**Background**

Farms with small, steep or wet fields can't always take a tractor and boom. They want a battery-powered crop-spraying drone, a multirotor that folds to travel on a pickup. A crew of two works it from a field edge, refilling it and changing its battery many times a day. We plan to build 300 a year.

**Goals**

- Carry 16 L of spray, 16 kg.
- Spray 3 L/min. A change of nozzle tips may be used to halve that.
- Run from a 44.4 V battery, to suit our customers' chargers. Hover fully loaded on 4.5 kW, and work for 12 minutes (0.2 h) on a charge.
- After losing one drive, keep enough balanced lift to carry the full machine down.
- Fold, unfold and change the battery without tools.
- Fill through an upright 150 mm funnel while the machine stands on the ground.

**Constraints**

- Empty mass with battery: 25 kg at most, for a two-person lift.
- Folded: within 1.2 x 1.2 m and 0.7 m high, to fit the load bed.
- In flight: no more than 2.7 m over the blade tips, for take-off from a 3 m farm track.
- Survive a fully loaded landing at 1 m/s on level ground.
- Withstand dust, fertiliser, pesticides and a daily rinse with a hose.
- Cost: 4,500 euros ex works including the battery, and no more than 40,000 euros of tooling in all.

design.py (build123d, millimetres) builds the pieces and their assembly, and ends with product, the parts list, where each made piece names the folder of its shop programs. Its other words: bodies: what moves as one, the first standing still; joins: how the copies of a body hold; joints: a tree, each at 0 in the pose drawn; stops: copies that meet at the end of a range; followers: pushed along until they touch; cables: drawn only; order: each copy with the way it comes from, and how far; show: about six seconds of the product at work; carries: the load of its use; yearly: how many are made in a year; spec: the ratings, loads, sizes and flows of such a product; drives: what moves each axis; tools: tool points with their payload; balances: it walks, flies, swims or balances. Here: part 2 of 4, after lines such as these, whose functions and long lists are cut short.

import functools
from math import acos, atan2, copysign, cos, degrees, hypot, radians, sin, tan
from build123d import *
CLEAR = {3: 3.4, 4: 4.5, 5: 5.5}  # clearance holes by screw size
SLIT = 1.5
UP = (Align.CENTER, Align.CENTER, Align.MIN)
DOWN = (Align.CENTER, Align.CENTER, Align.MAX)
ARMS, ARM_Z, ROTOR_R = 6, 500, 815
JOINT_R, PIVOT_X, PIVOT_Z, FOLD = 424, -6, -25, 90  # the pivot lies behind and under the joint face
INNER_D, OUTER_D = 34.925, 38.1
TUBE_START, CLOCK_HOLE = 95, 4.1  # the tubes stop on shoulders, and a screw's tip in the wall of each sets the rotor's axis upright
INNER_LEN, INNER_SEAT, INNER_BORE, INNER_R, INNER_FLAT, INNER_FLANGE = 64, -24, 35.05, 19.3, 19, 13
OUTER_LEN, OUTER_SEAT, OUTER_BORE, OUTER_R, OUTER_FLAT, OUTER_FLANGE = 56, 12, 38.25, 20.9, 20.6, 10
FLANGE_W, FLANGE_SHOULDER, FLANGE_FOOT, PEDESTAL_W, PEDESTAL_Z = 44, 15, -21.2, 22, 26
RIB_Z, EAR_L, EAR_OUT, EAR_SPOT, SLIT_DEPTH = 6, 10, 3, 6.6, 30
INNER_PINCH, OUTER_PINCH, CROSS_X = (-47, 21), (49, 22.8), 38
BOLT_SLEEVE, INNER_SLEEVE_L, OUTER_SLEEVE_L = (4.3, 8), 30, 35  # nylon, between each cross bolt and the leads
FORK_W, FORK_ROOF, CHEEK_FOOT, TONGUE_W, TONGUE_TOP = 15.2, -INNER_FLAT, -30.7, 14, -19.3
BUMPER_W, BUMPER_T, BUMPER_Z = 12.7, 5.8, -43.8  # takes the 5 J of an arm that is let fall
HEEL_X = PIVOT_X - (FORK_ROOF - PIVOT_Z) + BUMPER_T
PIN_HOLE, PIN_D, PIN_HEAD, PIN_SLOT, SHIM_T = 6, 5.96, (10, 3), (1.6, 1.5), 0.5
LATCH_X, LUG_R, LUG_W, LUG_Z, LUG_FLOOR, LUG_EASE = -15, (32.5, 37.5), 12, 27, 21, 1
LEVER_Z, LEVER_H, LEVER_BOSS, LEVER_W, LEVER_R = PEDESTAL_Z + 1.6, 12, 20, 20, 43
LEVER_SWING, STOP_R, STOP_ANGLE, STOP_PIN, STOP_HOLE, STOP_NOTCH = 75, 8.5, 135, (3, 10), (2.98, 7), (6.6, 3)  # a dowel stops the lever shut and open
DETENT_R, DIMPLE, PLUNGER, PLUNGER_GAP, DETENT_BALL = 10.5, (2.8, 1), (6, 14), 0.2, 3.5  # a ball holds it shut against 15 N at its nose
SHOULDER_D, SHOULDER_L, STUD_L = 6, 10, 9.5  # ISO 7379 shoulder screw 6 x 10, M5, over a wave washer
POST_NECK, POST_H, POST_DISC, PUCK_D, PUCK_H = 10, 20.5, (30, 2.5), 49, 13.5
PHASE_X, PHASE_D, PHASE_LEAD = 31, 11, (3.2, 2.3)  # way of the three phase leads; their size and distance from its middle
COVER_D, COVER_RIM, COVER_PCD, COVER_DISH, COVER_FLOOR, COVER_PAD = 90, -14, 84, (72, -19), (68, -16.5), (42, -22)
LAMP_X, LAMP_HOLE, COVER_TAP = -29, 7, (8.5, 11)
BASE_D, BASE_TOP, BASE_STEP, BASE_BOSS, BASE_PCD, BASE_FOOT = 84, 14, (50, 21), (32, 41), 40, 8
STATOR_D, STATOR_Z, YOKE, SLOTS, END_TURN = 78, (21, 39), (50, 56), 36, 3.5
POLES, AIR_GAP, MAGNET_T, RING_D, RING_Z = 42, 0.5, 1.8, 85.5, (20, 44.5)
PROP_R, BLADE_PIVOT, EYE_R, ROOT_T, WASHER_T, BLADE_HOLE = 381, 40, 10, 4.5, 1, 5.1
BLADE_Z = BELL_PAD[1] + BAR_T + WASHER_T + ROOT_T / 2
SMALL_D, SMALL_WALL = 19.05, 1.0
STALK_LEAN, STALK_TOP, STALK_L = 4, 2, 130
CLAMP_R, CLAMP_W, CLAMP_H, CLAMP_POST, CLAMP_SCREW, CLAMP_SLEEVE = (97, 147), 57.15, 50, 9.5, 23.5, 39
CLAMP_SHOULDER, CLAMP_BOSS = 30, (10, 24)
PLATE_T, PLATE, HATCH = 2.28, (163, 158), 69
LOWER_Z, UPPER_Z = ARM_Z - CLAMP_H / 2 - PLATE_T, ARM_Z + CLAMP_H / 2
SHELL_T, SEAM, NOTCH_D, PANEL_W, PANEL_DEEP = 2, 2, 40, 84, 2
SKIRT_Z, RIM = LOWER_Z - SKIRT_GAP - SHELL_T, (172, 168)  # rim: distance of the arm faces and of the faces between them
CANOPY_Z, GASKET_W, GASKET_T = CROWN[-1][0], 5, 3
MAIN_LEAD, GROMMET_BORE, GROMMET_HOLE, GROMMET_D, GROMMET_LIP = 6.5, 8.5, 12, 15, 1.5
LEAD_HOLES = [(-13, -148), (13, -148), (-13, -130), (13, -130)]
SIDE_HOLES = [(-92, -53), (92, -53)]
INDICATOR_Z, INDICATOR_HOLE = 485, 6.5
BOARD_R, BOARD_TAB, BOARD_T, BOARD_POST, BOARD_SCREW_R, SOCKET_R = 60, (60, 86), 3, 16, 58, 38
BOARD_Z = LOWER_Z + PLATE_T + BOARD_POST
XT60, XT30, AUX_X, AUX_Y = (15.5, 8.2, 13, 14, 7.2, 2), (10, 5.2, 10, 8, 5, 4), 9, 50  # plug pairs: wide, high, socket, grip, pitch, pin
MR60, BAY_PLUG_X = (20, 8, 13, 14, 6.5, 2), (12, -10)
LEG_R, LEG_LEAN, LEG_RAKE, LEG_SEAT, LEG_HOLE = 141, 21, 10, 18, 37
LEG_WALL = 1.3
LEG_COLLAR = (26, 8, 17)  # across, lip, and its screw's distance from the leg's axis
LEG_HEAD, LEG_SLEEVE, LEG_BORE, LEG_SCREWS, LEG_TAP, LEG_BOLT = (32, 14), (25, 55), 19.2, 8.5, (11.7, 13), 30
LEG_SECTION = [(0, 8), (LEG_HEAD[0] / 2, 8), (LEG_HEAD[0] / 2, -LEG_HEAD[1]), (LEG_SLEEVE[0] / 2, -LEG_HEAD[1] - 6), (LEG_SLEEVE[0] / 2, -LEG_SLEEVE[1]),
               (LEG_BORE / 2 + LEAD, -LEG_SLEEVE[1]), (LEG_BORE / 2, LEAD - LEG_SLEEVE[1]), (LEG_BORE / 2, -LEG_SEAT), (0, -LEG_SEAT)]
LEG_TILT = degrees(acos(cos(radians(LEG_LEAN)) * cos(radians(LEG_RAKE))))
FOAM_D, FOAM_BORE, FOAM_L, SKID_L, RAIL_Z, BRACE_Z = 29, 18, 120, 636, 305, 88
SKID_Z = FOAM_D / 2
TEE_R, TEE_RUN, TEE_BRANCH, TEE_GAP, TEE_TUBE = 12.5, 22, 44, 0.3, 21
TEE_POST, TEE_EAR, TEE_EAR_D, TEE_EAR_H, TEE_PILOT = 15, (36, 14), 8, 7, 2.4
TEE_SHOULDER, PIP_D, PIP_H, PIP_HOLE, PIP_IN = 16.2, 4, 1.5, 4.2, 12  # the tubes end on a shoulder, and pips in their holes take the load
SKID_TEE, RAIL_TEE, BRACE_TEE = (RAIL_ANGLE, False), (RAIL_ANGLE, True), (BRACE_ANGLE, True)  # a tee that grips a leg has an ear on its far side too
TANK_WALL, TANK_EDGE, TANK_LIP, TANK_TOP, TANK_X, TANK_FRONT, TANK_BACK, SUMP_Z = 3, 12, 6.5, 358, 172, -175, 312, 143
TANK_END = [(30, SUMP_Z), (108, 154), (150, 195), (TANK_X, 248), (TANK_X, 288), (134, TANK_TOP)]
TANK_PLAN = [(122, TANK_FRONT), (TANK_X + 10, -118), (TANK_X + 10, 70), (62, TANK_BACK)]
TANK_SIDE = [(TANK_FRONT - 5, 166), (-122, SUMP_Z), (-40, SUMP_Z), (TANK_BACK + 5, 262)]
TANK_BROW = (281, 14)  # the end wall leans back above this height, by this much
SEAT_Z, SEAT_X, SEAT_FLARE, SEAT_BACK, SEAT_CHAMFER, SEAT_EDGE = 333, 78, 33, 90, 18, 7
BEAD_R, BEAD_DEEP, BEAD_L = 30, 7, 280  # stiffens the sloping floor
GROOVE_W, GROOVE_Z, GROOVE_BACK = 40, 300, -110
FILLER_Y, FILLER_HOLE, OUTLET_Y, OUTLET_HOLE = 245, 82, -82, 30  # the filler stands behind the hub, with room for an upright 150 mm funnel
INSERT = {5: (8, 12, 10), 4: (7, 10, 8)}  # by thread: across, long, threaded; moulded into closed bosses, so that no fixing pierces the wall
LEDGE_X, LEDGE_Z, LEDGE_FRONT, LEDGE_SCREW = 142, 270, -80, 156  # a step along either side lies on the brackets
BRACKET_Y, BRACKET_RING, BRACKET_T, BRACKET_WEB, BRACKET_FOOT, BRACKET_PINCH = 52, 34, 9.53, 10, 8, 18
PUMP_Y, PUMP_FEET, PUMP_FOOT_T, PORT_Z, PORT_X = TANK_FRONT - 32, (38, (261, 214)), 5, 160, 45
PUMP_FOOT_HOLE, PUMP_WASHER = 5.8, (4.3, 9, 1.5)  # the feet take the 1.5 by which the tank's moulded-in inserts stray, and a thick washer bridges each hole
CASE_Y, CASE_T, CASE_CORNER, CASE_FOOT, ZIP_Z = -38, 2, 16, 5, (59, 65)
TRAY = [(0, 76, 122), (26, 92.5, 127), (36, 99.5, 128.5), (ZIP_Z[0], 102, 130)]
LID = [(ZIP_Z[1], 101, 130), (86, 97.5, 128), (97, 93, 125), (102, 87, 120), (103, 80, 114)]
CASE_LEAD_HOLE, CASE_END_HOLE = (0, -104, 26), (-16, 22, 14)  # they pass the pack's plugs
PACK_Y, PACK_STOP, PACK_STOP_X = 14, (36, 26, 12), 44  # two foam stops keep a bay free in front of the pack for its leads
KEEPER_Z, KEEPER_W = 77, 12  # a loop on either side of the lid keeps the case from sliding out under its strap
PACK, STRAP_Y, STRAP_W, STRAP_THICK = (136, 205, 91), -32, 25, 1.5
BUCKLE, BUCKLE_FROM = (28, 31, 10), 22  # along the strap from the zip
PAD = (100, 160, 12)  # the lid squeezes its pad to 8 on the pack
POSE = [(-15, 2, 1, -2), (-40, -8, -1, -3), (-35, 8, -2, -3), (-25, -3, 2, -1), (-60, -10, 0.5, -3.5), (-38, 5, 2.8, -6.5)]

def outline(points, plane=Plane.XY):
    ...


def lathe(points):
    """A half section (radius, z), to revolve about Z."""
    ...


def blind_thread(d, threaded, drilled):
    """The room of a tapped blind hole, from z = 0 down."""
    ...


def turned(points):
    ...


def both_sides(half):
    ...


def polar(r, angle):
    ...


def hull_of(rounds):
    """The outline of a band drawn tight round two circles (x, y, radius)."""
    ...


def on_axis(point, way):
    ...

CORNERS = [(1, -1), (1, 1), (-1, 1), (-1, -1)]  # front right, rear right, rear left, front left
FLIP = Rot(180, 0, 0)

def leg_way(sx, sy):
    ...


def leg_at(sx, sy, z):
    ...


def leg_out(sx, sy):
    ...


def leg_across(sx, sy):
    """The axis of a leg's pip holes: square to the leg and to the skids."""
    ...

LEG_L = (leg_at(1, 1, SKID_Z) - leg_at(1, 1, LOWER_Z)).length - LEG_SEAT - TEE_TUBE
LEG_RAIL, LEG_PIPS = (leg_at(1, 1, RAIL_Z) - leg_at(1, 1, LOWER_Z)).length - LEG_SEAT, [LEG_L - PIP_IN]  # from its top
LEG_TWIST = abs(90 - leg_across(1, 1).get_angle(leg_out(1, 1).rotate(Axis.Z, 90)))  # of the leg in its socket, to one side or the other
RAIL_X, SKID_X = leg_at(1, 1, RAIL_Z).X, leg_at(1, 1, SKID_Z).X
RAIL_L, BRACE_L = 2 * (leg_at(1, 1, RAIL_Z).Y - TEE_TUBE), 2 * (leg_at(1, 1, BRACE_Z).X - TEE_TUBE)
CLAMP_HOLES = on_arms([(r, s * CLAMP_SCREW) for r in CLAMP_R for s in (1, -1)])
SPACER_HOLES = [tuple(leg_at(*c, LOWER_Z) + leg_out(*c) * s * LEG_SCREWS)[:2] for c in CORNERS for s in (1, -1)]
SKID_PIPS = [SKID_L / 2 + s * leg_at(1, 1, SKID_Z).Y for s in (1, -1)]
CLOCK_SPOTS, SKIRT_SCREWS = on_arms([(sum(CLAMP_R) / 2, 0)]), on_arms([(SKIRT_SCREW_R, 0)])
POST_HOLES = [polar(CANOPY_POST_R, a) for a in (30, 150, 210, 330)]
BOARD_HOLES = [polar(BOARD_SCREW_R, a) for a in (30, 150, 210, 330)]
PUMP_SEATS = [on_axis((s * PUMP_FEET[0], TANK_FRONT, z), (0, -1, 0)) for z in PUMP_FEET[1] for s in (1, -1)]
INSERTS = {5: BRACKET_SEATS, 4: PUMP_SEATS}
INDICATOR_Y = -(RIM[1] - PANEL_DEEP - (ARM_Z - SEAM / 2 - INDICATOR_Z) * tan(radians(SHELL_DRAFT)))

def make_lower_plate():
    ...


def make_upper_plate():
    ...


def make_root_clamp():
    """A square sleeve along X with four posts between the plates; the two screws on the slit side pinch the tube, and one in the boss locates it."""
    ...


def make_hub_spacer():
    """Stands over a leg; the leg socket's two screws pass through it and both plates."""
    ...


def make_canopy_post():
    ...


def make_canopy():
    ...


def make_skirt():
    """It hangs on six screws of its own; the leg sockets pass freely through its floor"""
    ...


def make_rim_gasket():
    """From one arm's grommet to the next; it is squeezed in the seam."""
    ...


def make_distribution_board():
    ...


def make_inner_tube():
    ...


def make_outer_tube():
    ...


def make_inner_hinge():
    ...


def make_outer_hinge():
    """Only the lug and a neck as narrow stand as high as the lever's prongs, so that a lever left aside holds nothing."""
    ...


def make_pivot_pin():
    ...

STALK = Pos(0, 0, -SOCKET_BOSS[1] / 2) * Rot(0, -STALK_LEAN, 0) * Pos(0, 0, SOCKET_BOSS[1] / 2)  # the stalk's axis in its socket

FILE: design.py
def small_tube(length, pips=(), wall=SMALL_WALL):
    """From z = 0 down, drilled along X for the tees' pips."""
    with BuildPart() as p:
        Cylinder(SMALL_D / 2, length, align=DOWN)
        Hole(SMALL_D / 2 - wall)
        for down in pips:
            with Locations(on_axis((0, 0, -down), (1, 0, 0))):
                Hole(PIP_HOLE / 2)
    return p.part


def make_stalk():
    return small_tube(STALK_L)


# ---------------------------------------------------------------- landing gear

def make_leg_socket():
    """Stands along its leg; the slanted face lies against the lower plate."""
    face = Plane.XY.rotated((0, LEG_TILT, 0))
    with BuildPart() as p:
        revolve(lathe(LEG_SECTION))
        split(bisect_by=face, keep=Keep.BOTTOM)
        with Locations(face):
            with Locations((LEG_SCREWS, 0), (-LEG_SCREWS, 0)):
                add(blind_thread(5, *LEG_TAP), mode=Mode.SUBTRACT)
        with Locations(on_axis((0, 0, -LEG_BOLT), (0, 1, 0))):
            Hole(CLEAR[3] / 2)
    return p.part


def make_leg():
    """Its top has a bolt hole for either hand, so that one leg fits all four corners."""
    with BuildPart() as p:
        add(small_tube(LEG_L, LEG_PIPS, LEG_WALL))
        with Locations(*[on_axis((0, 0, LEG_SEAT - LEG_BOLT), (*polar(1, 90 + s * LEG_TWIST), 0)) for s in (1, -1)]):
            Hole(CLEAR[3] / 2)
    return p.part


def make_leg_collar():
    """Clamped on a leg, it bears the rail's tee on its top face, so that the leg needs no hole there."""
    across, lip, pinch = LEG_COLLAR
    side = SLIT / 2 + lip
    with BuildPart() as p:
        with BuildSketch():
            Circle(across / 2)
            Rectangle(pinch + 5, 2 * side, align=(Align.MIN, Align.CENTER))
            Circle(LEG_BORE / 2, mode=Mode.SUBTRACT)
            Rectangle(60, SLIT, align=(Align.MIN, Align.CENTER), mode=Mode.SUBTRACT)
        extrude(amount=-BRACKET_T)
        with Locations(on_axis((pinch, side, -BRACKET_T / 2), (0, 1, 0))):
            CounterBoreHole(2, CLEAR[4] / 2, side, 3 * side)
    return p.part


def make_skid():
    return small_tube(SKID_L, SKID_PIPS)


def make_tank_rail():
    return small_tube(RAIL_L, (PIP_IN, RAIL_L - PIP_IN))


def make_cross_brace():
    return small_tube(BRACE_L, (PIP_IN, BRACE_L - PIP_IN))


def make_skid_sleeve():
    with BuildPart() as p:
        Cylinder(FOAM_D / 2, FOAM_L, align=DOWN)
        Hole(FOAM_BORE / 2)
    return p.part


def tee_screws(angle, far_ear=False):
    on_branch = [tuple(Vector(x, y).rotate(Axis.Z, angle))[:2] for x, y in ((TEE_POST, 0), TEE_EAR, (TEE_EAR[0], -TEE_EAR[1]))]
    return on_branch + [(0, -copysign(TEE_EAR[1], angle))] * far_ear


@functools.cache
def tee_body(angle, far_ear):
    """Half a tee as a solid: its run along X, its branch at an angle, all above the split."""
    with BuildPart() as p:
        Cylinder(TEE_R, 2 * TEE_RUN + 2, rotation=(0, 90, 0))
        with BuildSketch(Plane.XY.offset(TEE_GAP)):
            Rectangle(2 * TEE_RUN, 3 * TEE_R)
        extrude(amount=TEE_R, taper=1.5, mode=Mode.INTERSECT)
        with BuildPart() as branch:
            with Locations(Rot(0, 0, angle) * Rot(0, 90, 0)):
                Cylinder(TEE_R - 0.1, TEE_BRANCH + 1, align=UP)
            with BuildSketch(Plane.XY.offset(TEE_GAP)):
                Rectangle(2 * TEE_BRANCH, 3 * TEE_R, rotation=angle)
            extrude(amount=TEE_R, taper=1.5, mode=Mode.INTERSECT)
        with Locations(*[(x, y, TEE_GAP) for x, y in tee_screws(angle, far_ear)[1:]]):
            Cone(TEE_EAR_D / 2 + 0.2, TEE_EAR_D / 2, TEE_EAR_H - TEE_GAP, align=UP)
    return p.part


@functools.cache
def tee_room(angle, far_ear):
    """The channels of the two tubes, with a pip in each and the middle screw's post between them. A tee whose run grips a leg has no pip there."""
    pips = [polar(TEE_TUBE + PIP_IN, angle)] + [(0, 0)] * (not far_ear)
    with BuildPart() as p:
        Cylinder(SMALL_D / 2, 2 * TEE_RUN + 4, rotation=(0, 90, 0))
        with Locations(Rot(0, 0, angle) * Rot(0, 90, 0)):
            Cylinder(TEE_SHOULDER / 2, TEE_TUBE, align=UP)
            with Locations((0, 0, TEE_TUBE)):
                Cylinder(SMALL_D / 2, TEE_BRANCH - TEE_TUBE + 2, align=UP)
        with Locations((*tee_screws(angle)[0], -1)):
            Cone(3.2, 3.7, TEE_R, align=UP, mode=Mode.SUBTRACT)
        with Locations(*[(x, y, SMALL_D / 2 - PIP_H) for x, y in pips]):
            Cone(PIP_D / 2 - 0.1, PIP_D / 2 + 0.1, 2 * PIP_H, align=UP, mode=Mode.SUBTRACT)
    return p.part


@functools.cache
def tee_holes(angle, far_ear, cap):
    """The cap has clearance holes, the other half pilot holes."""
    r = (3.2 if cap else TEE_PILOT) / 2
    with BuildPart() as p:
        with Locations(*[(x, y, TEE_GAP) for x, y in tee_screws(angle, far_ear)]):
            Cone(r + 0.06, r - 0.06, TEE_R, align=UP)
    return p.part


def tee_seats(angle, far_ear):
    with BuildPart() as p:
        with Locations(*[(x, y, TEE_EAR_H if k else TEE_R - 2) for k, (x, y) in enumerate(tee_screws(angle, far_ear))]):
            Cone(3, 3.2, 8, align=UP)
    return p.part


def tee_half(angle, far_ear, cap):
    """The back is the cap's mirror image, with pilot holes."""
    angle = angle if cap else -angle
    with BuildPart() as p:
        add(tee_body(angle, far_ear))
        add(tee_room(angle, far_ear), mode=Mode.SUBTRACT)
        add(tee_holes(angle, far_ear, cap), mode=Mode.SUBTRACT)
        if cap:
            add(tee_seats(angle, far_ear), mode=Mode.SUBTRACT)
    return p.part


def make_tee_cap():
    return tee_half(*SKID_TEE, True)


def make_tee_back():
    return tee_half(*SKID_TEE, False)


def make_rail_tee_cap():
    return tee_half(*RAIL_TEE, True)


def make_rail_tee_back():
    return tee_half(*RAIL_TEE, False)


def make_brace_tee_cap():
    return tee_half(*BRACE_TEE, True)


def make_brace_tee_back():
    return tee_half(*BRACE_TEE, False)


def make_tank_bracket():
    """A hook under the tank's ledge, with its origin on the rail; a screw across the slit draws it shut."""
    web, ledge, screw_x = SLIT / 2 + BRACKET_WEB, LEDGE_Z - RAIL_Z, LEDGE_SCREW - RAIL_X
    toe, sole, ear = screw_x - 7, ledge - BRACKET_FOOT, -BRACKET_PINCH - 5
    with BuildPart() as p:
        with BuildSketch() as s:
            Polygon((-web, 0), (-web, ledge), (toe, ledge), (toe, sole), (0, sole), (0, ear), (web, ear), (web, 0), align=None)
            fillet([v for v in s.vertices() if v.Y < ear - 1], 2)
            Circle(BRACKET_RING / 2)
            Circle(LEG_BORE / 2, mode=Mode.SUBTRACT)
            Rectangle(SLIT, 60, align=(Align.CENTER, Align.MAX), mode=Mode.SUBTRACT)
        extrude(amount=BRACKET_T / 2, both=True)
        with Locations(on_axis((web, -BRACKET_PINCH, 0), (1, 0, 0))):
            CounterBoreHole(2, CLEAR[4] / 2, web, 3 * web)
        with Locations(on_axis((screw_x, ledge, 0), (0, 1, 0))):
            Hole(CLEAR[5] / 2)
    return p.part


# ---------------------------------------------------------------- tank and battery case

def inset_outline(points, by, plane):
    with BuildSketch(plane) as s:
        add(outline(points))
        offset(amount=-by, kind=Kind.INTERSECTION)
    return s.sketch


def insert_room(size, inset):
    """The room of a moulded-in insert, or with an inset the boss that closes over it."""
    d, length, threaded = INSERT[size]
    with BuildPart() as p:
        Cylinder(d / 2 + inset, length + inset, align=DOWN)
        if inset:
            fillet(p.edges().group_by(Axis.Z)[0], inset)
    return p.part


@functools.cache
def tank_body(inset=0):
    """The tank as a solid, or with an inset the room inside it."""
    brow_z, brow = TANK_BROW
    front = [(TANK_FRONT - 5, brow_z - 5 * (TANK_TOP - brow_z) / brow), (TANK_FRONT + 2 * brow, 2 * TANK_TOP - brow_z)]
    side = [TANK_SIDE[0], (TANK_SIDE[1][0], SUMP_Z), *TANK_SIDE[2:], (TANK_BACK + 5, front[1][1]), *reversed(front)]
    flare, slope = tan(radians(SEAT_FLARE)), tan(radians(SEAT_CHAMFER))
    with BuildPart() as core:
        extrude(inset_outline(both_sides(TANK_END), TANK_EDGE, Plane.XZ), 300, both=True)
        extrude(inset_outline(both_sides(TANK_PLAN), TANK_EDGE, Plane.XY), 500, both=True, mode=Mode.INTERSECT)
        extrude(inset_outline(side, TANK_EDGE, Plane.YZ), 300, both=True, mode=Mode.INTERSECT)
        offset(amount=TANK_EDGE - inset, kind=Kind.ARC)
    with BuildPart() as seat:
        for z in (SEAT_Z - inset, TANK_TOP + 20):
            x = SEAT_X + (z - SEAT_Z) * flare + inset / cos(radians(SEAT_FLARE))
            y = SEAT_BACK + (z - SEAT_Z) * slope + inset / cos(radians(SEAT_CHAMFER))
            with BuildSketch(Plane.XY.offset(z)):
                with Locations((0, y)):
                    RectangleRounded(2 * x, 340, SEAT_EDGE + inset, align=(Align.CENTER, Align.MAX))
        loft(ruled=True)
        fillet(seat.edges().group_by(Axis.Z)[0], 4 + inset)
    with BuildPart() as groove:  # the battery's leads come out through it
        with BuildSketch(Plane.XZ.offset(-GROOVE_BACK - inset)):
            with Locations((0, GROOVE_Z - inset)):
                RectangleRounded(GROOVE_W + 2 * inset, 70, 10 + inset, align=(Align.CENTER, Align.MIN))
        extrude(amount=100)
        fillet(groove.edges().group_by(Axis.Y)[-1], 6 + inset)
    with BuildPart() as ledge:  # open to the rear, so that the tank slides on to its brackets
        with BuildSketch(Plane.XZ.offset(inset - LEDGE_FRONT)):
            with Locations((LEDGE_X - inset, LEDGE_Z + inset)):
                RectangleRounded(80, 200, TANK_LIP + inset, align=(Align.MIN, Align.MAX))
        extrude(amount=-500)
        fillet(ledge.edges().group_by(Axis.Y)[0], 6 + inset)
    (y0, z0), (y1, z1) = TANK_SIDE[2:]
    rise = Vector(0, y1 - y0, z1 - z0).normalized()
    with BuildPart() as bead:
        with Locations(on_axis(Vector(0, y0 + y1, z0 + z1) / 2 + rise.rotate(Axis.X, -90) * (BEAD_R - BEAD_DEEP), rise)):
            Cylinder(BEAD_R + inset, BEAD_L + 2 * inset)
        fillet(bead.edges().filter_by(GeomType.CIRCLE), BEAD_R - 5 + inset)
    with BuildPart() as p:
        add(core.part)
        for hollow in (seat.part, groove.part, ledge.part, ledge.part.mirror(Plane.YZ), bead.part):
            add(hollow, mode=Mode.SUBTRACT)
            fillet(p.edges(Select.NEW), TANK_LIP - inset)
        for size, seats in INSERTS.items():
            with Locations(*seats):
                add(insert_room(size, inset), mode=Mode.SUBTRACT)
    return p.part


def make_tank():
    with BuildPart() as p:
        add(tank_body())
        add(tank_body(TANK_WALL), mode=Mode.SUBTRACT)
        with Locations((0, FILLER_Y, TANK_TOP)):
            Hole(FILLER_HOLE / 2, 10)
        with Locations(Pos(0, OUTLET_Y, SUMP_Z) * FLIP):
            Hole(OUTLET_HOLE / 2, 10)
    return p.part


@functools.cache
def case_body(lid, inset=0, past=0):
    """The lid or the tray of the battery case as a solid, or with an inset the room inside it."""
    rows = LID[::-1] if lid else TRAY  # from the floor or roof to the rim
    way = -1 if lid else 1
    with BuildPart() as p:
        for k, (z, x, y) in enumerate(rows):
            a, b = rows[max(k - 1, 0)], rows[min(k + 1, len(rows) - 1)]
            slopes = [atan2(abs(b[0] - a[0]), b[n] - a[n]) if k or not lid else 0 for n in (1, 2)]
            lift, back = inset * cos(slopes[0]) if k else inset, [inset * (sin(slope) if k else tan(slope / 2)) for slope in slopes]
            if k == len(rows) - 1:  # the wall runs on past the rim
                lift, back = past, [(inset - past * cos(slope)) / sin(slope) for slope in slopes]
            with BuildSketch(Plane.XY.offset(z + way * lift)):
                RectangleRounded(2 * (x - back[0]), 2 * (y - back[1]), CASE_CORNER - back[0])
        loft(ruled=True)
        if not lid:
            fillet(p.edges().group_by(Axis.Z)[0], CASE_FOOT - inset)
    return p.part


def make_case_tray():
    with BuildPart() as p:
        add(case_body(False))
        add(case_body(False, CASE_T, 0.5), mode=Mode.SUBTRACT)
        with Locations(CASE_LEAD_HOLE[:2]):
            Hole(CASE_LEAD_HOLE[2] / 2)
        with Locations(on_axis((CASE_END_HOLE[0], -TRAY[-1][2], CASE_END_HOLE[1]), (0, -1, 0))):
            Hole(CASE_END_HOLE[2] / 2, 10)
    return p.part


def make_case_lid():
    with BuildPart() as p:
        add(case_body(True))
        add(case_body(True, CASE_T, 0.5), mode=Mode.SUBTRACT)
    return p.part


def make_pack_pad():
    with BuildPart() as p:
        with BuildSketch():
            RectangleRounded(*PAD[:2], CASE_CORNER)
        extrude(amount=PAD[2])
    return p.part


def make_pack_stop():
    with BuildPart() as p:
        with BuildSketch():
            RectangleRounded(*PACK_STOP[:2], 3)
        extrude(amount=PACK_STOP[2])
    return p.part


# ---------------------------------------------------------------- bought: standard parts

SCREW_HEADS = {"ISO4762": {3: (5.5, 3, 2.5), 4: (7, 4, 3), 5: (8.5, 5, 4)}, "ISO7380": {3: (5.7, 1.65, 2), 4: (7.6, 2.2, 2.5), 5: (9.5, 2.75, 3)},
               "TAPPING": {2.9: (5.5, 2.4, 2)}}  # across, high, key
NUTS = {3: (5.5, 2.4, 4), 4: (7, 3.2, 5), 5: (8, 4.7, 6.2)}  # ISO 10511: flats, hexagon, overall


@functools.cache
def screw(name):
    kind, size = name.split()
    d, length = map(float, size.lstrip("M").split("x"))
    across, high, key = SCREW_HEADS[kind][d]
    a, r = across / 2, d / 2
    crown = [(a, 0.9 * high), (0.9 * a, high)] if kind == "ISO4762" else [(a, 0.2 * high), (0.8 * a, 0.7 * high), (0.45 * a, high)]
    head = [(r, 0), (a, 0), *crown, (0, high)]
    with BuildPart() as p:
        revolve(lathe([(0, -length), (r, -length), *head]))
        with BuildSketch(Plane.XY.offset(head[-1][1])):
            RegularPolygon(key / 2, 6, major_radius=False)
        extrude(amount=-0.55 * high, mode=Mode.SUBTRACT)
    return p.part


def locknut(d):
    flats, hexagon, overall = NUTS[d]
    with BuildPart() as p:
        with BuildSketch():
            RegularPolygon(flats / 2, 6, major_radius=False)
        extrude(amount=hexagon)
        Cylinder(flats / 2 - 0.3, overall, align=UP)
        Hole(d / 2)
    return p.part


def ring(bore, outside, high):
    with BuildPart() as p:
        Cylinder(outside / 2, high, align=UP)
        Hole(bore / 2)
    return p.part


def o_ring(bore, cord):
    with BuildPart() as p:
        Torus((bore + cord) / 2, cord / 2)
    return p.part


def make_latch_screw():
    with BuildPart() as p:
        revolve(lathe([(0, -STUD_L), (2.5, -STUD_L), (2.5, 0), (2.99, 0), (2.99, SHOULDER_L), (5, SHOULDER_L), (5, SHOULDER_L + 4.5), (0, SHOULDER_L + 4.5)]))
        with BuildSketch(Plane.XY.offset(SHOULDER_L + 4.5)):
            RegularPolygon(1.5, 6, major_radius=False)
        extrude(amount=-2.5, mode=Mode.SUBTRACT)
    return p.part


def make_board_post():
    with BuildPart() as p:
        with BuildSketch():
            RegularPolygon(2.75, 6, major_radius=False)
        extrude(amount=BOARD_POST)
        Hole(1.5)
    return p.part


def grommet(bore, groove, outside, wall, lip):
    """Its groove lies from z = 0 down to -wall."""
    b, g, o = bore / 2, groove / 2, outside / 2
    return turned([(b, lip), (o - 1, lip), (o, 0), (g, 0), (g, -wall), (o, -wall), (o - 1, -wall - lip), (b, -wall - lip)])


def lead_seal(hole, length, leads):
    """A rubber plug with its flange on z = 0, and a snug hole for each lead (size, x, y)."""
    r = 0.54 * hole  # its hole squeezes the rubber by about a thirteenth
    with BuildPart() as p:
        revolve(lathe([(0, 1.5), (r + 1.3, 1.5), (r + 1.3, 0), (r, 0), (r, 1.5 - length), (r - 1, -length), (0, -length)]))
        for d, x, y in leads:
            with Locations((x, y)):
                Hole(d / 2)
    return p.part


def moulded_insert(size):
    """Blind and knurled; its face lies flush with the wall."""
    d, length, threaded = INSERT[size]
    return turned([(size / 2, 0), (d / 2, 0), (d / 2, -length), (0, -length), (0, -threaded), (size / 2, -threaded)])


def make_detent_plunger():
    d, length = PLUNGER
    with BuildPart() as p:
        Cylinder(d / 2, length, align=UP)
        Cylinder(DETENT_BALL / 2 + 0.05, 5, align=UP, mode=Mode.SUBTRACT)
        with BuildSketch(Plane.XY.offset(length)):
            RegularPolygon(1.5, 6, major_radius=False)
        extrude(amount=-2, mode=Mode.SUBTRACT)
    return p.part


def make_detent_ball():
    with BuildPart() as p:
        Sphere(DETENT_BALL / 2)
    return p.part


def make_fold_bumper():
    with BuildPart() as p:
        Box(BUMPER_T, BUMPER_W, BUMPER_W, align=(Align.MAX, Align.CENTER, Align.CENTER))
        chamfer(p.edges().group_by(Axis.X)[0], 0.5)
    return p.part


def make_stop_pin():
    with BuildPart() as p:
        Cylinder(STOP_PIN[0] / 2, STOP_PIN[1], align=UP)
        chamfer(p.edges().filter_by(GeomType.CIRCLE), 0.3)
    return p.part


def make_lead_tie():
    """Drawn tight on a battery lead inside its grommet, it takes the pull off the solder."""
    with BuildPart() as p:
        Cylinder(MAIN_LEAD / 2 + 1, 4, align=UP)
        with Locations((MAIN_LEAD / 2 + 2, 0)):
            Box(4, 5, 5, align=UP)
        Hole(MAIN_LEAD / 2)
    return p.part


def cable_tie(tube, other, reach):
    """Round a tube and what lies against it toward +X."""
    with BuildPart() as p:
        extrude(hull_of([(0, 0, tube / 2 + 1), (reach, 0, other / 2 + 1)]), 2, both=True)
        with Locations((reach + other / 2 + 2, 0)):
            Box(4, 5, 5)
        extrude(hull_of([(0, 0, tube / 2), (reach, 0, other / 2)]), 3, both=True, mode=Mode.SUBTRACT)
    return p.part


# ---------------------------------------------------------------- bought: motor and electrics

TOOTH_W, TOOTH_TIP, COIL_W = 2.2, (1.2, 5.4), 4.6
COIL_R = (YOKE[1] / 2 + 0.3, STATOR_D / 2 - TOOTH_TIP[0] - 0.3)


def make_stator():
    with BuildPart() as p:
        with BuildSketch(Plane.XY.offset(STATOR_Z[0])):
            Circle(YOKE[1] / 2)
            with PolarLocations(STATOR_D / 2, SLOTS):
                Rectangle(STATOR_D / 2 - YOKE[0] / 2, TOOTH_W, align=(Align.MAX, Align.CENTER))
                Rectangle(*TOOTH_TIP, align=(Align.MAX, Align.CENTER))
            with PolarLocations(BASE_PCD / 2 + 1.5, 12, 15):
                Circle(3.4, mode=Mode.SUBTRACT)
            Circle(BASE_BOSS[0] / 2, mode=Mode.SUBTRACT)
        extrude(amount=STATOR_Z[1] - STATOR_Z[0])
    return p.part


def make_winding():
    high, middle = STATOR_Z[1] - STATOR_Z[0], sum(STATOR_Z) / 2
    with BuildPart() as p:
        with Locations((0, 0, middle)):
            with PolarLocations(sum(COIL_R) / 2, SLOTS):
                Box(COIL_R[1] - COIL_R[0], COIL_W, high + 2 * END_TURN)
                Box(20, TOOTH_W, high, mode=Mode.SUBTRACT)
        with BuildSketch(Plane.XY.offset(STATOR_Z[0] - END_TURN)):  # the links between the coils
            Circle(PHASE_X + 2)
            Circle(PHASE_X - 2, mode=Mode.SUBTRACT)
        extrude(amount=-1)
    return p.part


def make_magnet_ring():
    face = STATOR_D / 2 + AIR_GAP
    with BuildPart() as p:
        with BuildSketch(Plane.XY.offset(RING_Z[0])):
            Circle(RING_D / 2)
            Circle(face + MAGNET_T, mode=Mode.SUBTRACT)
        extrude(amount=RING_Z[1] - RING_Z[0])
        with Locations((0, 0, sum(STATOR_Z) / 2)):
            with PolarLocations(face + MAGNET_T / 2 + 0.1, POLES):
                Box(MAGNET_T + 0.2, 4.8, STATOR_Z[1] - STATOR_Z[0])
    return p.part


ESC = (40, 48, 10)


def make_speed_controller():
    with BuildPart() as p:
        with BuildSketch():
            RectangleRounded(*ESC[:2], 4)
        extrude(amount=ESC[2])
    return p.part


def make_arm_lamp():
    with BuildPart() as p:
        with Locations((-3, 0)):
            Box(20, 28, 13, align=DOWN)
        chamfer(p.edges().group_by(Axis.Z)[0], 3)
        Cylinder(LAMP_HOLE / 2, COVER_FLOOR[1] - COVER_DISH[1] + 1, align=UP)
    return p.part


def make_gnss_puck():
    with BuildPart() as p:
        with Locations((0, 0, 2)):
            Cylinder(PUCK_D / 2, PUCK_H - 2, align=UP)
        fillet(p.edges().filter_by(GeomType.CIRCLE), 5.5)
        Cylinder(POST_DISC[0] / 2, 2, align=UP)
    return p.part


def module(length, width, high):
    """An electronic unit in its case, on its adhesive pad."""
    with BuildPart() as p:
        with BuildSketch():
            RectangleRounded(length - 4, width - 4, 2)
        extrude(amount=2)
        with BuildSketch(Plane.XY.offset(2)):
            RectangleRounded(length, width, 3)
        extrude(amount=high - 2)
        chamfer(p.edges().group_by(Axis.Z)[-1], 1)
    return p.part


def plug_pair(width, high, socket, grip, pitch, pin):
    """A keyed socket lying on its board with its plug in it; the origin lies between its pins."""
    with BuildPart() as p:
        with BuildSketch(Plane.YZ.offset(pin)) as s:
            Rectangle(width, high, align=(Align.CENTER, Align.MIN))
            chamfer(s.vertices().group_by(Axis.X)[-1], high / 4)
        extrude(amount=socket + grip)
        with Locations((pin / 2, pitch / 2), (pin / 2, -pitch / 2)):
            Box(pin + 2, pitch * 0.4, high * 0.6, align=UP)
    return p.part


def make_pump_plug():
    with BuildPart() as p:
        Box(*XT30[:2], 20)
        chamfer(p.edges().filter_by(Axis.Z).group_by(Axis.X)[-1], 1.3)
    return p.part


def make_battery_plug():
    """The plug with the pack's angled socket on it."""
    with BuildPart() as p:
        revolve(lathe([(0, 0), (4, 0), (6, -5), (6, -31), (0, -31)]))
        with Locations(on_axis((0, 0, -25), (0, 1, 0))):
            Cylinder(4.5, 8, align=UP)
    return p.part


def make_battery_pack():
    """Its four main leads and its balance socket are on the front face."""
    with BuildPart() as p:
        Box(*PACK, align=UP)
        fillet(p.edges(), 4)
        with Locations((25, -PACK[1] / 2, 60)):
            Box(36, 8, 6)
    return p.part


def make_zip():
    x, y = TRAY[-1][1:]
    with BuildPart() as p:
        with BuildSketch(Plane.XY.offset(ZIP_Z[0])):
            RectangleRounded(2 * x + 3, 2 * y + 3, CASE_CORNER + 1.5)
            RectangleRounded(2 * x - 7, 2 * y - 6, CASE_CORNER - 3, mode=Mode.SUBTRACT)
        extrude(amount=ZIP_Z[1] - ZIP_Z[0])
        with BuildSketch(Plane.XY.offset(sum(ZIP_Z) / 2)):
            RectangleRounded(2 * x + 5, 2 * y + 5, CASE_CORNER + 2.5)
            RectangleRounded(2 * x, 2 * y, CASE_CORNER, mode=Mode.SUBTRACT)
        extrude(amount=0.8, both=True, mode=Mode.SUBTRACT)
        with Locations((x + 2, -y + 20, ZIP_Z[0] + 1)):
            Box(4, 14, 9)
    return p.part

def make_battery_strap():
    """From a loop round one rail, past the tank's shoulders and over the case to the other, with its buckle on the right; z from the seat."""
    rail, edge, loop = Vector(RAIL_X, RAIL_Z - SEAT_Z), Vector(TRAY[-1][1] + 1.5, ZIP_Z[1]), SMALL_D / 2 + STRAP_THICK
    down = (rail - edge).normalized().rotate(Axis.Z, degrees(acos((loop - 0.3) / (rail - edge).length)) - 90)
    out, end = down.rotate(Axis.Z, 90) * STRAP_THICK, edge + down * down.dot(rail - edge)
    under = [tuple(end)[:2], tuple(edge)[:2], *[(x, z) for z, x, y in LID[1:]]]
    over = [tuple(end + out)[:2], tuple(edge + out)[:2],
            *[(x + STRAP_THICK * c, z + STRAP_THICK * s) for (z, x, y), (c, s) in zip(LID[1:], ((1, 0.3), (0.9, 0.7), (0.4, 1), (0, 1)))]]
    with BuildPart() as p:
        with BuildSketch(Plane.XZ):
            add(outline(both_sides(under) + both_sides(over)[::-1]))
            with Locations(*both_sides([(rail.X, rail.Y)])):
                Circle(loop)
                Circle(SMALL_D / 2, mode=Mode.SUBTRACT)
        extrude(amount=STRAP_W / 2, both=True)
        with Locations(Plane((edge.X, 0, edge.Y), x_dir=(down.X, 0, down.Y), z_dir=(out.X, 0, out.Y)) * Pos(BUCKLE_FROM, 0, STRAP_THICK / 2)):
            Box(*BUCKLE, align=(Align.MIN, Align.CENTER, Align.MIN))
    return p.part


def make_strap_keeper():
    """Sewn to the lid on either side of the strap, which it bridges."""
    gap, rise, end = STRAP_W / 2 + 0.5, 3.6, STRAP_W / 2 + 16
    under, over = [(end, 0), (gap + 2, 0), (gap, rise)], [(end, STRAP_THICK), (gap + 3, STRAP_THICK), (gap + 1, rise + STRAP_THICK)]
    with BuildPart() as p:
        extrude(outline(both_sides(under) + both_sides(over)[::-1], Plane.XZ), KEEPER_W / 2, both=True)
    return p.part


# ---------------------------------------------------------------- bought: liquid circuit

PUMP_CAN, PUMP_SHAFT, PUMP_ECCENTRIC = (49, 14, 117), 6, 1.5  # z from the ports
HEAD_HOLES, PORT_D = [(sx * 28, sy * 16) for sx, sy in CORNERS], 15
HOSE, FEED_HOSE, NOZZLE_HOSE = 8, 12, 6
METER_D, METER_IN, METER_OUT, COLLET_D, COLLET_DEPTH = 36, -27, 21, 14.5, 12  # a collet grips its hose that deep
MANIFOLD_D, MANIFOLD_END, BRANCH_PITCH = 36, 17, 15


def make_pump():
    (d, foot, top), (x, heights), back = PUMP_CAN, PUMP_FEET, TANK_FRONT - PUMP_Y
    with BuildPart() as p:
        with Locations((0, 0, foot)):
            Cylinder(d / 2, top - foot, align=UP)
        fillet(p.edges().sort_by(Axis.Z)[-1], 3)
        with BuildSketch(Plane.XY.offset(foot)):
            RectangleRounded(66, 46, 7)
        extrude(amount=15)
        with Locations(*HEAD_HOLES):
            Hole(2)
        with BuildSketch(Plane.XZ.offset(-back)):
            with Locations((0, sum(heights) / 2 - PORT_Z)):
                RectangleRounded(54, heights[0] - heights[1] + 20, 3)
            with Locations(*[(0, z - PORT_Z) for z in heights]):
                SlotCenterToCenter(2 * x, 20)
        extrude(amount=PUMP_FOOT_T)
        with BuildSketch(Plane.XZ.offset(PUMP_FOOT_T - back)):  # a rim round each screw
            with Locations(*[(s * x, z - PORT_Z) for z in heights for s in (1, -1)]):
                Circle(9.5)
                Circle(6, mode=Mode.SUBTRACT)
        extrude(amount=2.5)
        with Locations((0, back - 9, sum(heights) / 2 - PORT_Z)):
            Box(34, 12, 64)
        with Locations(*[Pos(0, -PUMP_Y, -PORT_Z) * seat for seat in PUMP_SEATS]):
            Hole(PUMP_FOOT_HOLE / 2)
        with Locations((0, 0, top)):
            with PolarLocations(15, 3, 30):
                Box(5, 9, 2, align=DOWN, mode=Mode.SUBTRACT)
        revolve(lathe([(0, foot), (17, foot), (17, 30), (3.03, 30), (3.03, 38), (18, 38), (18, 104), (3.03, 104), (3.03, 111), (0, 111)]), mode=Mode.SUBTRACT)
    return p.part


def make_pump_rotor():
    """Armature, commutator and the eccentric that works the diaphragm."""
    r = PUMP_SHAFT / 2
    with BuildPart() as p:
        revolve(lathe([(0, 26), (r, 26), (r, 38.1), (6, 38.1), (6, 44), (17.3, 44), (17.3, 88), (8, 88), (8, 103.9), (r, 103.9), (r, 110), (0, 110)]))
        with Locations((PUMP_ECCENTRIC, 0, 18)):
            Cylinder(11, 8, align=UP)
    return p.part


def make_pump_head():
    """Diaphragm, check valves and pressure switch; the passage runs from port to port."""
    foot = PUMP_CAN[1]
    with BuildPart() as p:
        with BuildSketch(Plane.XY.offset(foot)):
            RectangleRounded(46, 44, 5)
        extrude(amount=-38)
        with BuildSketch(Plane.XY.offset(foot)):
            RectangleRounded(66, 46, 7)
            with Locations(*HEAD_HOLES):
                Circle(CLEAR[4] / 2, mode=Mode.SUBTRACT)
        extrude(amount=-3)
        with BuildSketch(Plane.XY.offset(foot - 38)):
            RectangleRounded(40, 38, 4)
        extrude(amount=-11)
        with BuildSketch(Plane.XZ.offset(22)):
            with Locations((0, -2)):
                RectangleRounded(38, 32, 8)
        extrude(amount=8)
        with BuildSketch(Plane.XZ.offset(30)):
            with Locations((0, -1)):  # the bypass's channel and the cover's screws
                RectangleRounded(26, 24, 7)
            with Locations((0, -6)):
                SlotOverall(24, 10, rotation=90, mode=Mode.SUBTRACT)
            with Locations((0, -3)):
                SlotOverall(13, 6, rotation=90)
            with Locations((11, -8)):
                Circle(5)
            with Locations((-15, 10), (15, 10), (-16.3, -3), (16.3, -3), (0, -15)):
                Circle(2.2)
        extrude(amount=2)
        Cylinder(PORT_D / 2, 2 * PORT_X - 6, rotation=(0, 90, 0))
        Cylinder(4.5, 2 * PORT_X, rotation=(0, 90, 0), mode=Mode.SUBTRACT)
        Cylinder(15, 12, mode=Mode.SUBTRACT)
    return p.part


def make_port_nut():
    with BuildPart() as p:
        revolve(lathe([(PORT_D / 2, -17), (9.5, -17), (9.5, -2), (8, 0), (FEED_HOSE / 2, 0), (FEED_HOSE / 2, -3), (PORT_D / 2, -3)]))
        with Locations((0, 0, -10)):
            with PolarLocations(9.5, 8):
                Box(2, 2, 12)
    return p.part


FILLER_D, FILLER_H, OUTLET_D, OUTLET_H, ELBOW_DROP = 90, 32, 38, 24, 53


def neck(hole, d, high):
    """A spin-weld neck: its spigot sits in the wall and its flange on it."""
    b = hole / 2 - 2.5
    return turned([(b, -TANK_WALL), (hole / 2 - 0.05, -TANK_WALL), (hole / 2 - 0.05, 0), (d / 2 + 7, 0), (d / 2 + 7, 3), (d / 2, 3), (d / 2, high), (b, high)])


def screw_cap(d, high, hole):
    with BuildPart() as p:
        revolve(lathe([(hole / 2, 0), (d / 2, 0), (d / 2, -high), (d / 2 + 3, -high), (d / 2 + 3, 2), (d / 2 + 1, 4), (hole / 2, 4)]))
        with Locations((0, 0, -high)):
            with PolarLocations(d / 2 + 3, 12):
                Box(2.5, 4, high, align=UP)
    return p.part


def make_strainer():
    with BuildPart() as p:
        revolve(lathe([(8, 0), (11, 0), (11, -1.5), (9, -1.5), (9, -36), (0, -36), (0, -35), (8, -35)]))
        with Locations((0, 0, -19)):
            for angle in (0, 60, 120):
                Box(22, 2, 26, rotation=(0, 0, angle), mode=Mode.SUBTRACT)
    return p.part


def make_outlet_elbow():
    drop = ELBOW_DROP - OUTLET_H - 4
    with BuildPart() as p:
        revolve(lathe([(0, 4), (6.5, 4), (6.5, 0), (10, 0), (10, -5), (8.5, -5), (8.5, -drop - 6), (6, -drop - 9), (0, -drop - 9)]))
        with Locations(on_axis((0, 0, -drop), (1, 0, 0))):
            Cylinder(8, 8, align=UP)
            with Locations((0, 0, 8)):
                Cylinder(9.5, 14, align=UP)
            Cylinder(4.4, 22, align=UP, mode=Mode.SUBTRACT)
        with Locations((0, 0, 4)):
            Hole(4.5, drop + 9)
    return p.part


def release_ring(hose):
    return turned([(hose / 2, 0), (hose / 2 + 1.5, 0), (hose / 2 + 1.5, 1.5), (hose / 2 + 3, 1.5), (hose / 2 + 3, 3.5), (hose / 2, 3.5)])


METER_PORT = on_axis((0, 0, METER_IN), (*polar(1, 25), 0))


def make_flowmeter():
    """Turbine meter: all the liquid comes in at the elbow under it, passes the wheel, and leaves at the top."""
    r, collet = METER_D / 2, COLLET_D / 2
    with BuildPart() as p:
        revolve(lathe([(0, METER_IN - 10), (8, METER_IN - 10), (8, -13), (r - 2, -11), (r, -9), (r, 7), (r - 2, 9), (collet, 10), (collet, METER_OUT), (0, METER_OUT)]))
        with Locations(METER_PORT):
            Cylinder(9.5, 24, align=UP)
            Cylinder(4.4, 24, align=UP, mode=Mode.SUBTRACT)
            with Locations((0, 0, 24)):
                Hole(FEED_HOSE / 2, COLLET_DEPTH)
        with Locations((0, 0, METER_OUT)):
            CounterBoreHole(3, HOSE / 2, COLLET_DEPTH, METER_OUT - METER_IN + 3)
        Cylinder(11, 10, mode=Mode.SUBTRACT)
    return p.part


def branches(count):
    """The four-way fitting is turned, so that its outlets clear the leg's collar."""
    return [polar(BRANCH_PITCH / 2 / sin(radians(180 / count)), 360 / count * k - 45 * (count == 4)) for k in range(count)]


def manifold(count):
    """One inlet below, and a collet for each outlet above."""
    collet, r = COLLET_D / 2, MANIFOLD_D / 2
    with BuildPart() as p:
        revolve(lathe([(0, -MANIFOLD_END), (collet, -MANIFOLD_END), (collet, -7), (r, -3), (r, 5), (0, 5)]))
        with Locations(*[(x, y, MANIFOLD_END) for x, y in branches(count)]):
            Cylinder(collet, COLLET_DEPTH, align=DOWN)
        for mouth in [Pos(x, y, MANIFOLD_END) for x, y in branches(count)] + [Pos(0, 0, -MANIFOLD_END) * FLIP]:
            with Locations(mouth):
                CounterBoreHole(3, HOSE / 2, COLLET_DEPTH, MANIFOLD_END)
        Cylinder(r - 4, 4, mode=Mode.SUBTRACT)
    return p.part


def make_reducer():
    big, small, end = HOSE / 2, NOZZLE_HOSE / 2, COLLET_DEPTH + 1
    return turned([(big, end), (COLLET_D / 2, end), (COLLET_D / 2, 3), (5.5, 1), (5.5, -1), (6, -3), (6, -end), (small, -end), (small, -1), (2, -1), (2, 1), (big, 1)])


VALVE_Z, NOZZLE_END, INLET, BARB_D = -17, -40, (-16, -9), 4.6  # the barb stretches the 4 mm bore of its hose


def make_nozzle_body():
    """Its spigot is bonded in the stalk; the anti-drip valve stands out toward +X, the barb toward -X."""
    r = SMALL_D / 2 - SMALL_WALL - 0.125
    with BuildPart() as p:
        revolve(lathe([(0, 18), (r, 18), (r, 0), (10, 0), (10, -5), (8.5, -6), (8.5, NOZZLE_END + 6), (10, NOZZLE_END + 5), (10, NOZZLE_END), (0, NOZZLE_END)]))
        with Locations(on_axis((0, 0, VALVE_Z), (1, 0, 0))):
            Cylinder(7, 16, align=UP)
        with Locations(on_axis((0, 0, INLET[1] - 3), (-1, 0, 0))):
            Cylinder(4.5, -INLET[0] + 4, align=UP)
        with Locations((INLET[0], 0, INLET[1] - 3)):
            Cylinder(BARB_D / 2, 16, align=UP)
            Cylinder(1.4, 16, align=UP, mode=Mode.SUBTRACT)
        with Locations((0, 0, NOZZLE_END + 5)):  # ribs of the collar behind the cap
            with PolarLocations(9.5, 12):
                Box(3, 1.8, 3, align=UP)
        with Locations(on_axis((0, 0, INLET[1] - 3), (-1, 0, 0))):
            Cylinder(2, -INLET[0] + 2, align=UP, mode=Mode.SUBTRACT)
        with Locations(on_axis((0, 0, VALVE_Z), (1, 0, 0))):
            Cylinder(2.5, 16, align=UP, mode=Mode.SUBTRACT)
        with Locations((0, 0, -8)):
            Cylinder(4, -NOZZLE_END - 8, align=DOWN, mode=Mode.SUBTRACT)
    return p.part


def make_drip_valve():
    with BuildPart() as p:
        revolve(lathe([(7, 10), (12.5, 10), (12.5, 21), (7, 22), (7, 31), (0, 31), (0, 16), (7, 16)]))
        with Locations((0, 0, 10)):
            with PolarLocations(12.5, 6):
                Box(3, 4, 11, align=UP)
    return p.part


def make_nozzle_cap():
    """Quick-fit cap with its flat-fan tip."""
    with BuildPart() as p:
        revolve(lathe([(10, 5), (14, 5), (14, -5), (9, -9), (6, -9), (5, -15), (0.5, -15), (0.5, -12), (3, -8), (3, 0), (10, 0)]))
        with Locations((0, 17, -2), (0, -17, -2)):
            Box(2.5, 9, 9)
        with Locations((0, 0, -15)):
            Box(12, 1.2, 2, mode=Mode.SUBTRACT)
    return p.part


# ---------------------------------------------------------------- where everything stands

HANDS = [-1, 1] * 3  # 1: the rotor turns anticlockwise, seen from above
FRONT = (4, 5)
ROOTS = [Rot(0, 0, 60 * k) * Pos(0, 0, ARM_Z) for k in range(ARMS)]
JOINTS = [root * Pos(JOINT_R, 0, 0) for root in ROOTS]
PIVOTS = [joint * on_axis((PIVOT_X, 0, PIVOT_Z), (0, 1, 0)) for joint in JOINTS]
OUTERS = [joint * Pos(PIVOT_X, 0, PIVOT_Z) * Rot(0, FOLD, 0) * Pos(-PIVOT_X, 0, -PIVOT_Z) for joint in JOINTS]
POSTS = [joint * Pos(LATCH_X, 0, PEDESTAL_Z) for joint in JOINTS]
LEVERS = [joint * Pos(LATCH_X, 0, LEVER_Z) * Rot(0, 0, pose[0]) for joint, pose in zip(JOINTS, POSE)]
BALLS = [lever * Pos(DETENT_R, 0, PEDESTAL_Z + DETENT_BALL / 2 - LEVER_Z) for lever in LEVERS]
MOTORS = [outer * Pos(ROTOR_R - JOINT_R, 0, 0) for outer in OUTERS]
ROTORS = [motor * Rot(0, 0, 90 + pose[1]) for motor, pose in zip(MOTORS, POSE)]
STOWED = [[90 - pose[1] + pose[2], -90 - pose[1] + pose[3]] for pose in POSE]  # each blade from straight
EYES = [[rotor * Rot(0, 0, 180 * j) * Pos(BLADE_PIVOT, 0, 0) for j in (0, 1)] for rotor in ROTORS]
BLADES = [[eye * Pos(0, 0, BLADE_Z) * Rot(0, 0, a) for eye, a in zip(eyes, angles)] for eyes, angles in zip(EYES, STOWED)]
SOCKETS = [motor * Pos(0, 0, COVER_PAD[1]) for motor in MOTORS]
NOZZLES = [socket * STALK * Pos(0, 0, -STALK_TOP - STALK_L) for socket in SOCKETS]
REDUCERS = [motor * on_axis((-42, 0, -54), (-0.9, 0, 0.42)) for motor in MOTORS]
CLAMPS = [root * Pos(sum(CLAMP_R) / 2, 0, 0) for root in ROOTS]
LEGS = [Location(Plane(leg_at(*c, LOWER_Z), x_dir=leg_out(*c) - leg_way(*c) * leg_out(*c).dot(leg_way(*c)), z_dir=-leg_way(*c))) for c in CORNERS]
LEG_TUBES = [Location(Plane(leg_at(*c, LOWER_Z) + leg_way(*c) * LEG_SEAT, x_dir=leg_across(*c), z_dir=-leg_way(*c))) for c in CORNERS]
SKIDS, RAILS = [[Location(Plane((sx * x, length / 2, z), x_dir=leg_across(sx, 1), z_dir=(0, 1, 0))) for sx in (1, -1)]
                for x, length, z in ((SKID_X, SKID_L, SKID_Z), (RAIL_X, RAIL_L, RAIL_Z))]
BRACE = Location(Plane((BRACE_L / 2, leg_at(1, 1, BRACE_Z).Y, BRACE_Z), x_dir=leg_way(1, 1).cross(Vector(1, 0, 0)), z_dir=(1, 0, 0)))
SKID_ENDS = [on_axis((sx * SKID_X, sy * SKID_L / 2, SKID_Z), (0, sy, 0)) for sx, sy in CORNERS]
LEG_COLLARS = [leg * Pos(0, 0, -LEG_RAIL - TEE_RUN) for leg in LEG_TUBES]  # right under the rail tees, with their screws outboard
BRACKETS = [Location(Plane((sx * RAIL_X, sy * BRACKET_Y, RAIL_Z), x_dir=(sx, 0, 0), z_dir=(0, -sx, 0))) for sx, sy in CORNERS]
PUMP, CASE = Pos(0, PUMP_Y, PORT_Z), Pos(0, CASE_Y, SEAT_Z)
FILLER, OUTLET = Pos(0, FILLER_Y, TANK_TOP), Pos(0, OUTLET_Y, SUMP_Z) * FLIP
ELBOW = Pos(0, OUTLET_Y, SUMP_Z - OUTLET_H - 4)
ELBOW_MOUTH = on_axis((22, OUTLET_Y, SUMP_Z - ELBOW_DROP), (1, 0, 0))
DECK = LOWER_Z + PLATE_T
SPACERS = [Location(Plane((*tuple(leg_at(*c, LOWER_Z))[:2], DECK), x_dir=leg_out(*c), z_dir=(0, 0, 1))) for c in CORNERS]
PHASE_SPOTS = [polar(PHASE_LEAD[1], a) for a in (0, 120, 240)]
PLUGS = [on_axis((-3, -200, 377), (0.57, 0, 0.82)), on_axis((19, -200, 336), (0.17, 0, 1)), on_axis((-5, -196, 336), (0.12, 0, 1)), on_axis((19, -185, 336), (0.17, 0, 1))]
PLUGS = [Location(Plane(p.position, x_dir=Vector(0, 1, 0).cross(Plane(p).z_dir), z_dir=Plane(p).z_dir)) * Rot(0, 0, turn) for p, turn in zip(PLUGS, (0, 45, 0, 0))]
PUMP_PLUG = on_axis((176, -150, 212), (0.25, 0.1, 1))
ARM_SOCKETS = [Rot(0, 0, 60 * k) * Pos(SOCKET_R, 0, BOARD_Z + BOARD_T) for k in range(ARMS)]
SUPPLY_PLUG, PHASE_PLUG = [Pos(x, 15 * side, COVER_FLOOR[1] + ESC[2]) * Rot(0, 0, -90 * side) for x, side in zip(BAY_PLUG_X, (1, -1))]
KEEPER_LEAN = degrees(atan2(LID[0][1] - LID[1][1], LID[1][0] - LID[0][0]))
KEEPERS = [Pos(0, STRAP_Y, SEAT_Z + KEEPER_Z) * Rot(0, 0, turn) * Pos(0, (LID[0][0] - KEEPER_Z) * tan(radians(KEEPER_LEAN)) + LID[0][1], 0) * Rot(KEEPER_LEAN - 90, 0, 0) for turn in (-90, 90)]
AUX_SOCKETS = [Pos(x, AUX_Y, BOARD_Z + BOARD_T) * Rot(0, 0, 90) for x in (AUX_X, -AUX_X)]


def tee(point, run, branch):
    """Where a tee's cap lies; the other half lies opposite."""
    return Location(Plane(point, x_dir=run, z_dir=Vector(run).cross(Vector(branch))))


def beside_leg(sx, z, reach, turn):
    """On a front leg at a height, with X toward what is tied to it: inboard, turned to the front."""
    inboard = Vector(-sx * cos(radians(LEG_LEAN)), 0, -sin(radians(LEG_LEAN)))
    x_dir = inboard.rotate(Axis((0, 0, 0), leg_way(sx, -1)), -sx * turn)
    return Location(Plane(leg_at(sx, -1, z), x_dir=x_dir, z_dir=-leg_way(sx, -1))) * Pos(reach, 0, 0)


SKID_TEES = [tee(leg_at(sx, sy, SKID_Z), (0, -sy, 0), -leg_way(sx, sy)) for sx, sy in CORNERS]
RAIL_TEES = [tee(leg_at(sx, sy, RAIL_Z), -leg_way(sx, sy), (0, -sy, 0)) for sx, sy in CORNERS]
BRACE_TEES = [tee(leg_at(sx, 1, BRACE_Z), -leg_way(sx, 1), (-sx, 0, 0)) for sx in (1, -1)]
TEE_SCREWS = [[place * Pos(x, y, TEE_EAR_H if k else TEE_R - 2) for k, (x, y) in enumerate(tee_screws(*kind))]
              for places, kind in ((SKID_TEES, SKID_TEE), (RAIL_TEES, RAIL_TEE), (BRACE_TEES, BRACE_TEE)) for place in places]
METER_Z, MANIFOLD_Z, BUNDLE_TURN, BUNDLE_R, LEG_TIES = 202, 262, 75, 20, (348, 385)
METER = beside_leg(-1, METER_Z, (SMALL_D + METER_D) / 2, BUNDLE_TURN)  # in line under the distributor
MANIFOLDS = [beside_leg(sx, MANIFOLD_Z, (SMALL_D + MANIFOLD_D) / 2, BUNDLE_TURN) for sx in (1, -1)]
OUTLETS = [[place * Pos(x, y, MANIFOLD_END) for x, y in branches(count)] for place, count in zip(MANIFOLDS, (3, 4))]  # the left one's first feeds the right one
INNER_TIE, OUTER_TIE = 350, 72
DOWNWARD = Rot(0, 90, 0)

if __name__ == "__main__":
    def copies(part, places):
        return [place * part for place in places]

    def each(frames, *places):
        return [frame * place for frame in frames for place in places]

    def spots(points, z):
        return [Pos(x, y, z) for x, y in points]

    eyes = sum(EYES, [])
    assembly = Compound(children=[
        Pos(0, 0, LOWER_Z) * make_lower_plate(),  # Lower plate-1
        Pos(0, 0, UPPER_Z) * make_upper_plate(),  # Upper plate-1
        *copies(make_root_clamp(), CLAMPS),  # Root clamp
        *copies(screw("ISO7380 M4x12"), each(spots(CLAMP_HOLES, LOWER_Z), FLIP)),  # Clamp foot screw
        *copies(screw("ISO7380 M4x40"), spots(CLAMP_HOLES, UPPER_Z + PLATE_T)),  # Clamp screw
        *copies(screw("ISO7380 M4x8"), spots(CLOCK_SPOTS, ARM_Z + CLAMP_BOSS[1])),  # Root locating screw
        *copies(make_hub_spacer(), SPACERS),  # Hub spacer
        *copies(screw("ISO4762 M5x65"), spots(SPACER_HOLES, UPPER_Z + PLATE_T)),  # Leg socket screw
        *copies(make_canopy_post(), spots(POST_HOLES, UPPER_Z + PLATE_T)),  # Canopy post
        *copies(screw("ISO7380 M4x10"), each(spots(POST_HOLES, UPPER_Z), FLIP)),  # Plate screw
        *copies(screw("ISO7380 M4x10"), spots(POST_HOLES, CANOPY_Z + 0.8)),  # Canopy screw
        *copies(ring(4.3, 9, 0.8), spots(POST_HOLES, CANOPY_Z)),  # Canopy washer
        Location() * make_canopy(),  # Canopy-1
        Location() * make_skirt(),  # Skirt-1
        *copies(ring(3.2, 7, 0.5), each(spots(SKIRT_SCREWS, LOWER_Z - SHELL_T), FLIP)),  # Skirt washer
        *copies(screw("ISO7380 M3x6"), each(spots(SKIRT_SCREWS, LOWER_Z - SHELL_T - 0.5), FLIP)),  # Skirt screw
        *copies(make_rim_gasket(), each(ROOTS, Rot(0, 0, 30) * Pos(0, 0, (GASKET_T - SEAM) / 2))),  # Rim gasket
        *copies(grommet(INNER_D - 0.5, NOTCH_D + 0.5, 46, 3.2, 2), each(ROOTS, Pos(RIM[0], 0, 0) * DOWNWARD)),  # Arm grommet
        *copies(grommet(MAIN_LEAD, GROMMET_HOLE, GROMMET_D, SHELL_T, GROMMET_LIP), spots(LEAD_HOLES, SKIRT_Z + SHELL_T)),  # Lead grommet
        *copies(grommet(GROMMET_BORE, GROMMET_HOLE, GROMMET_D, SHELL_T, GROMMET_LIP), spots(SIDE_HOLES, SKIRT_Z + SHELL_T)),  # Side grommet
        *copies(make_lead_tie(), [Pos(x, y, SKIRT_Z + SHELL_T + GROMMET_LIP) * Rot(0, 0, 180 * (x < 0)) for x, y in LEAD_HOLES]),  # Lead tie
        on_axis((0, INDICATOR_Y, INDICATOR_Z), (0, -1, 0)) * turned([(0, 2), (2.5, 1.6), (4.2, 0.6), (4.2, 0), (3.25, 0), (3.25, -7), (0, -7)]),  # Indicator-1
        *copies(make_board_post(), spots(BOARD_HOLES, DECK)),  # Board post
        *copies(screw("ISO7380 M3x10"), each(spots(BOARD_HOLES, LOWER_Z), FLIP)),  # Board post screw
        Pos(0, 0, BOARD_Z) * make_distribution_board(),  # Distribution board-1
        *copies(screw("ISO7380 M3x10"), spots(BOARD_HOLES, BOARD_Z + BOARD_T)),  # Board screw
        *copies(plug_pair(*XT60), ARM_SOCKETS),  # Arm plug
        *copies(plug_pair(*XT30), AUX_SOCKETS),  # Service plug
        Pos(0, 0, BOARD_Z + BOARD_T) * module(40, 54, 18),  # Flight controller-1
        Pos(-16, 126, DECK) * module(26, 40, 16),  # Power module-1
        Pos(16, 126, DECK) * module(30, 44, 18),  # Pump driver-1
        Rot(0, 0, 30) * Pos(108, 0, DECK) * module(34, 24, 12),  # Receiver-1
        *copies(make_inner_tube(), each(ROOTS, Pos(TUBE_START, 0, 0))),  # Inner tube
        *copies(make_inner_hinge(), JOINTS),  # Inner hinge
        *copies(make_outer_hinge(), OUTERS),  # Outer hinge
        *copies(make_outer_tube(), each(OUTERS, Pos(OUTER_SEAT, 0, 0))),  # Outer tube
        *copies(screw("ISO4762 M3x12"), each(JOINTS, *[Pos(INNER_PINCH[0], s * INNER_PINCH[1], RIB_Z) for s in (1, -1)])),  # Inner pinch screw
        *copies(screw("ISO4762 M3x12"), each(OUTERS, *[Pos(OUTER_PINCH[0], s * OUTER_PINCH[1], RIB_Z) for s in (1, -1)])),  # Outer pinch screw
        *copies(screw("ISO7380 M4x45"), each(JOINTS, Pos(-CROSS_X, 0, INNER_FLAT))),  # Inner cross bolt
        *copies(screw("ISO4762 M4x50"), each(OUTERS, Pos(CROSS_X, 0, OUTER_FLAT))),  # Outer cross bolt
        *copies(locknut(4), each(JOINTS, Pos(-CROSS_X, 0, -INNER_FLAT) * FLIP)),  # Inner cross nut
        *copies(locknut(4), each(OUTERS, Pos(CROSS_X, 0, -OUTER_FLAT) * FLIP)),  # Outer cross nut
        *copies(ring(*BOLT_SLEEVE, INNER_SLEEVE_L), each(JOINTS, Pos(-CROSS_X, 0, -INNER_SLEEVE_L / 2))),  # Inner bolt sleeve
        *copies(ring(*BOLT_SLEEVE, OUTER_SLEEVE_L), each(OUTERS, Pos(CROSS_X, 0, -OUTER_SLEEVE_L / 2))),  # Outer bolt sleeve
        *copies(make_fold_bumper(), each(OUTERS, Pos(HEEL_X, 0, BUMPER_Z))),  # Fold bumper
        *copies(make_pivot_pin(), each(PIVOTS, Pos(0, 0, FLANGE_W / 2))),  # Pivot pin
        *copies(screw("ISO7380 M4x8"), each(PIVOTS, Pos(0, 0, -FLANGE_W / 2) * FLIP)),  # Pivot screw
        *copies(ring(6.1, 10, SHIM_T), each(PIVOTS, Pos(0, 0, FORK_W / 2 - SHIM_T), Pos(0, 0, -FORK_W / 2))),  # Pivot washer
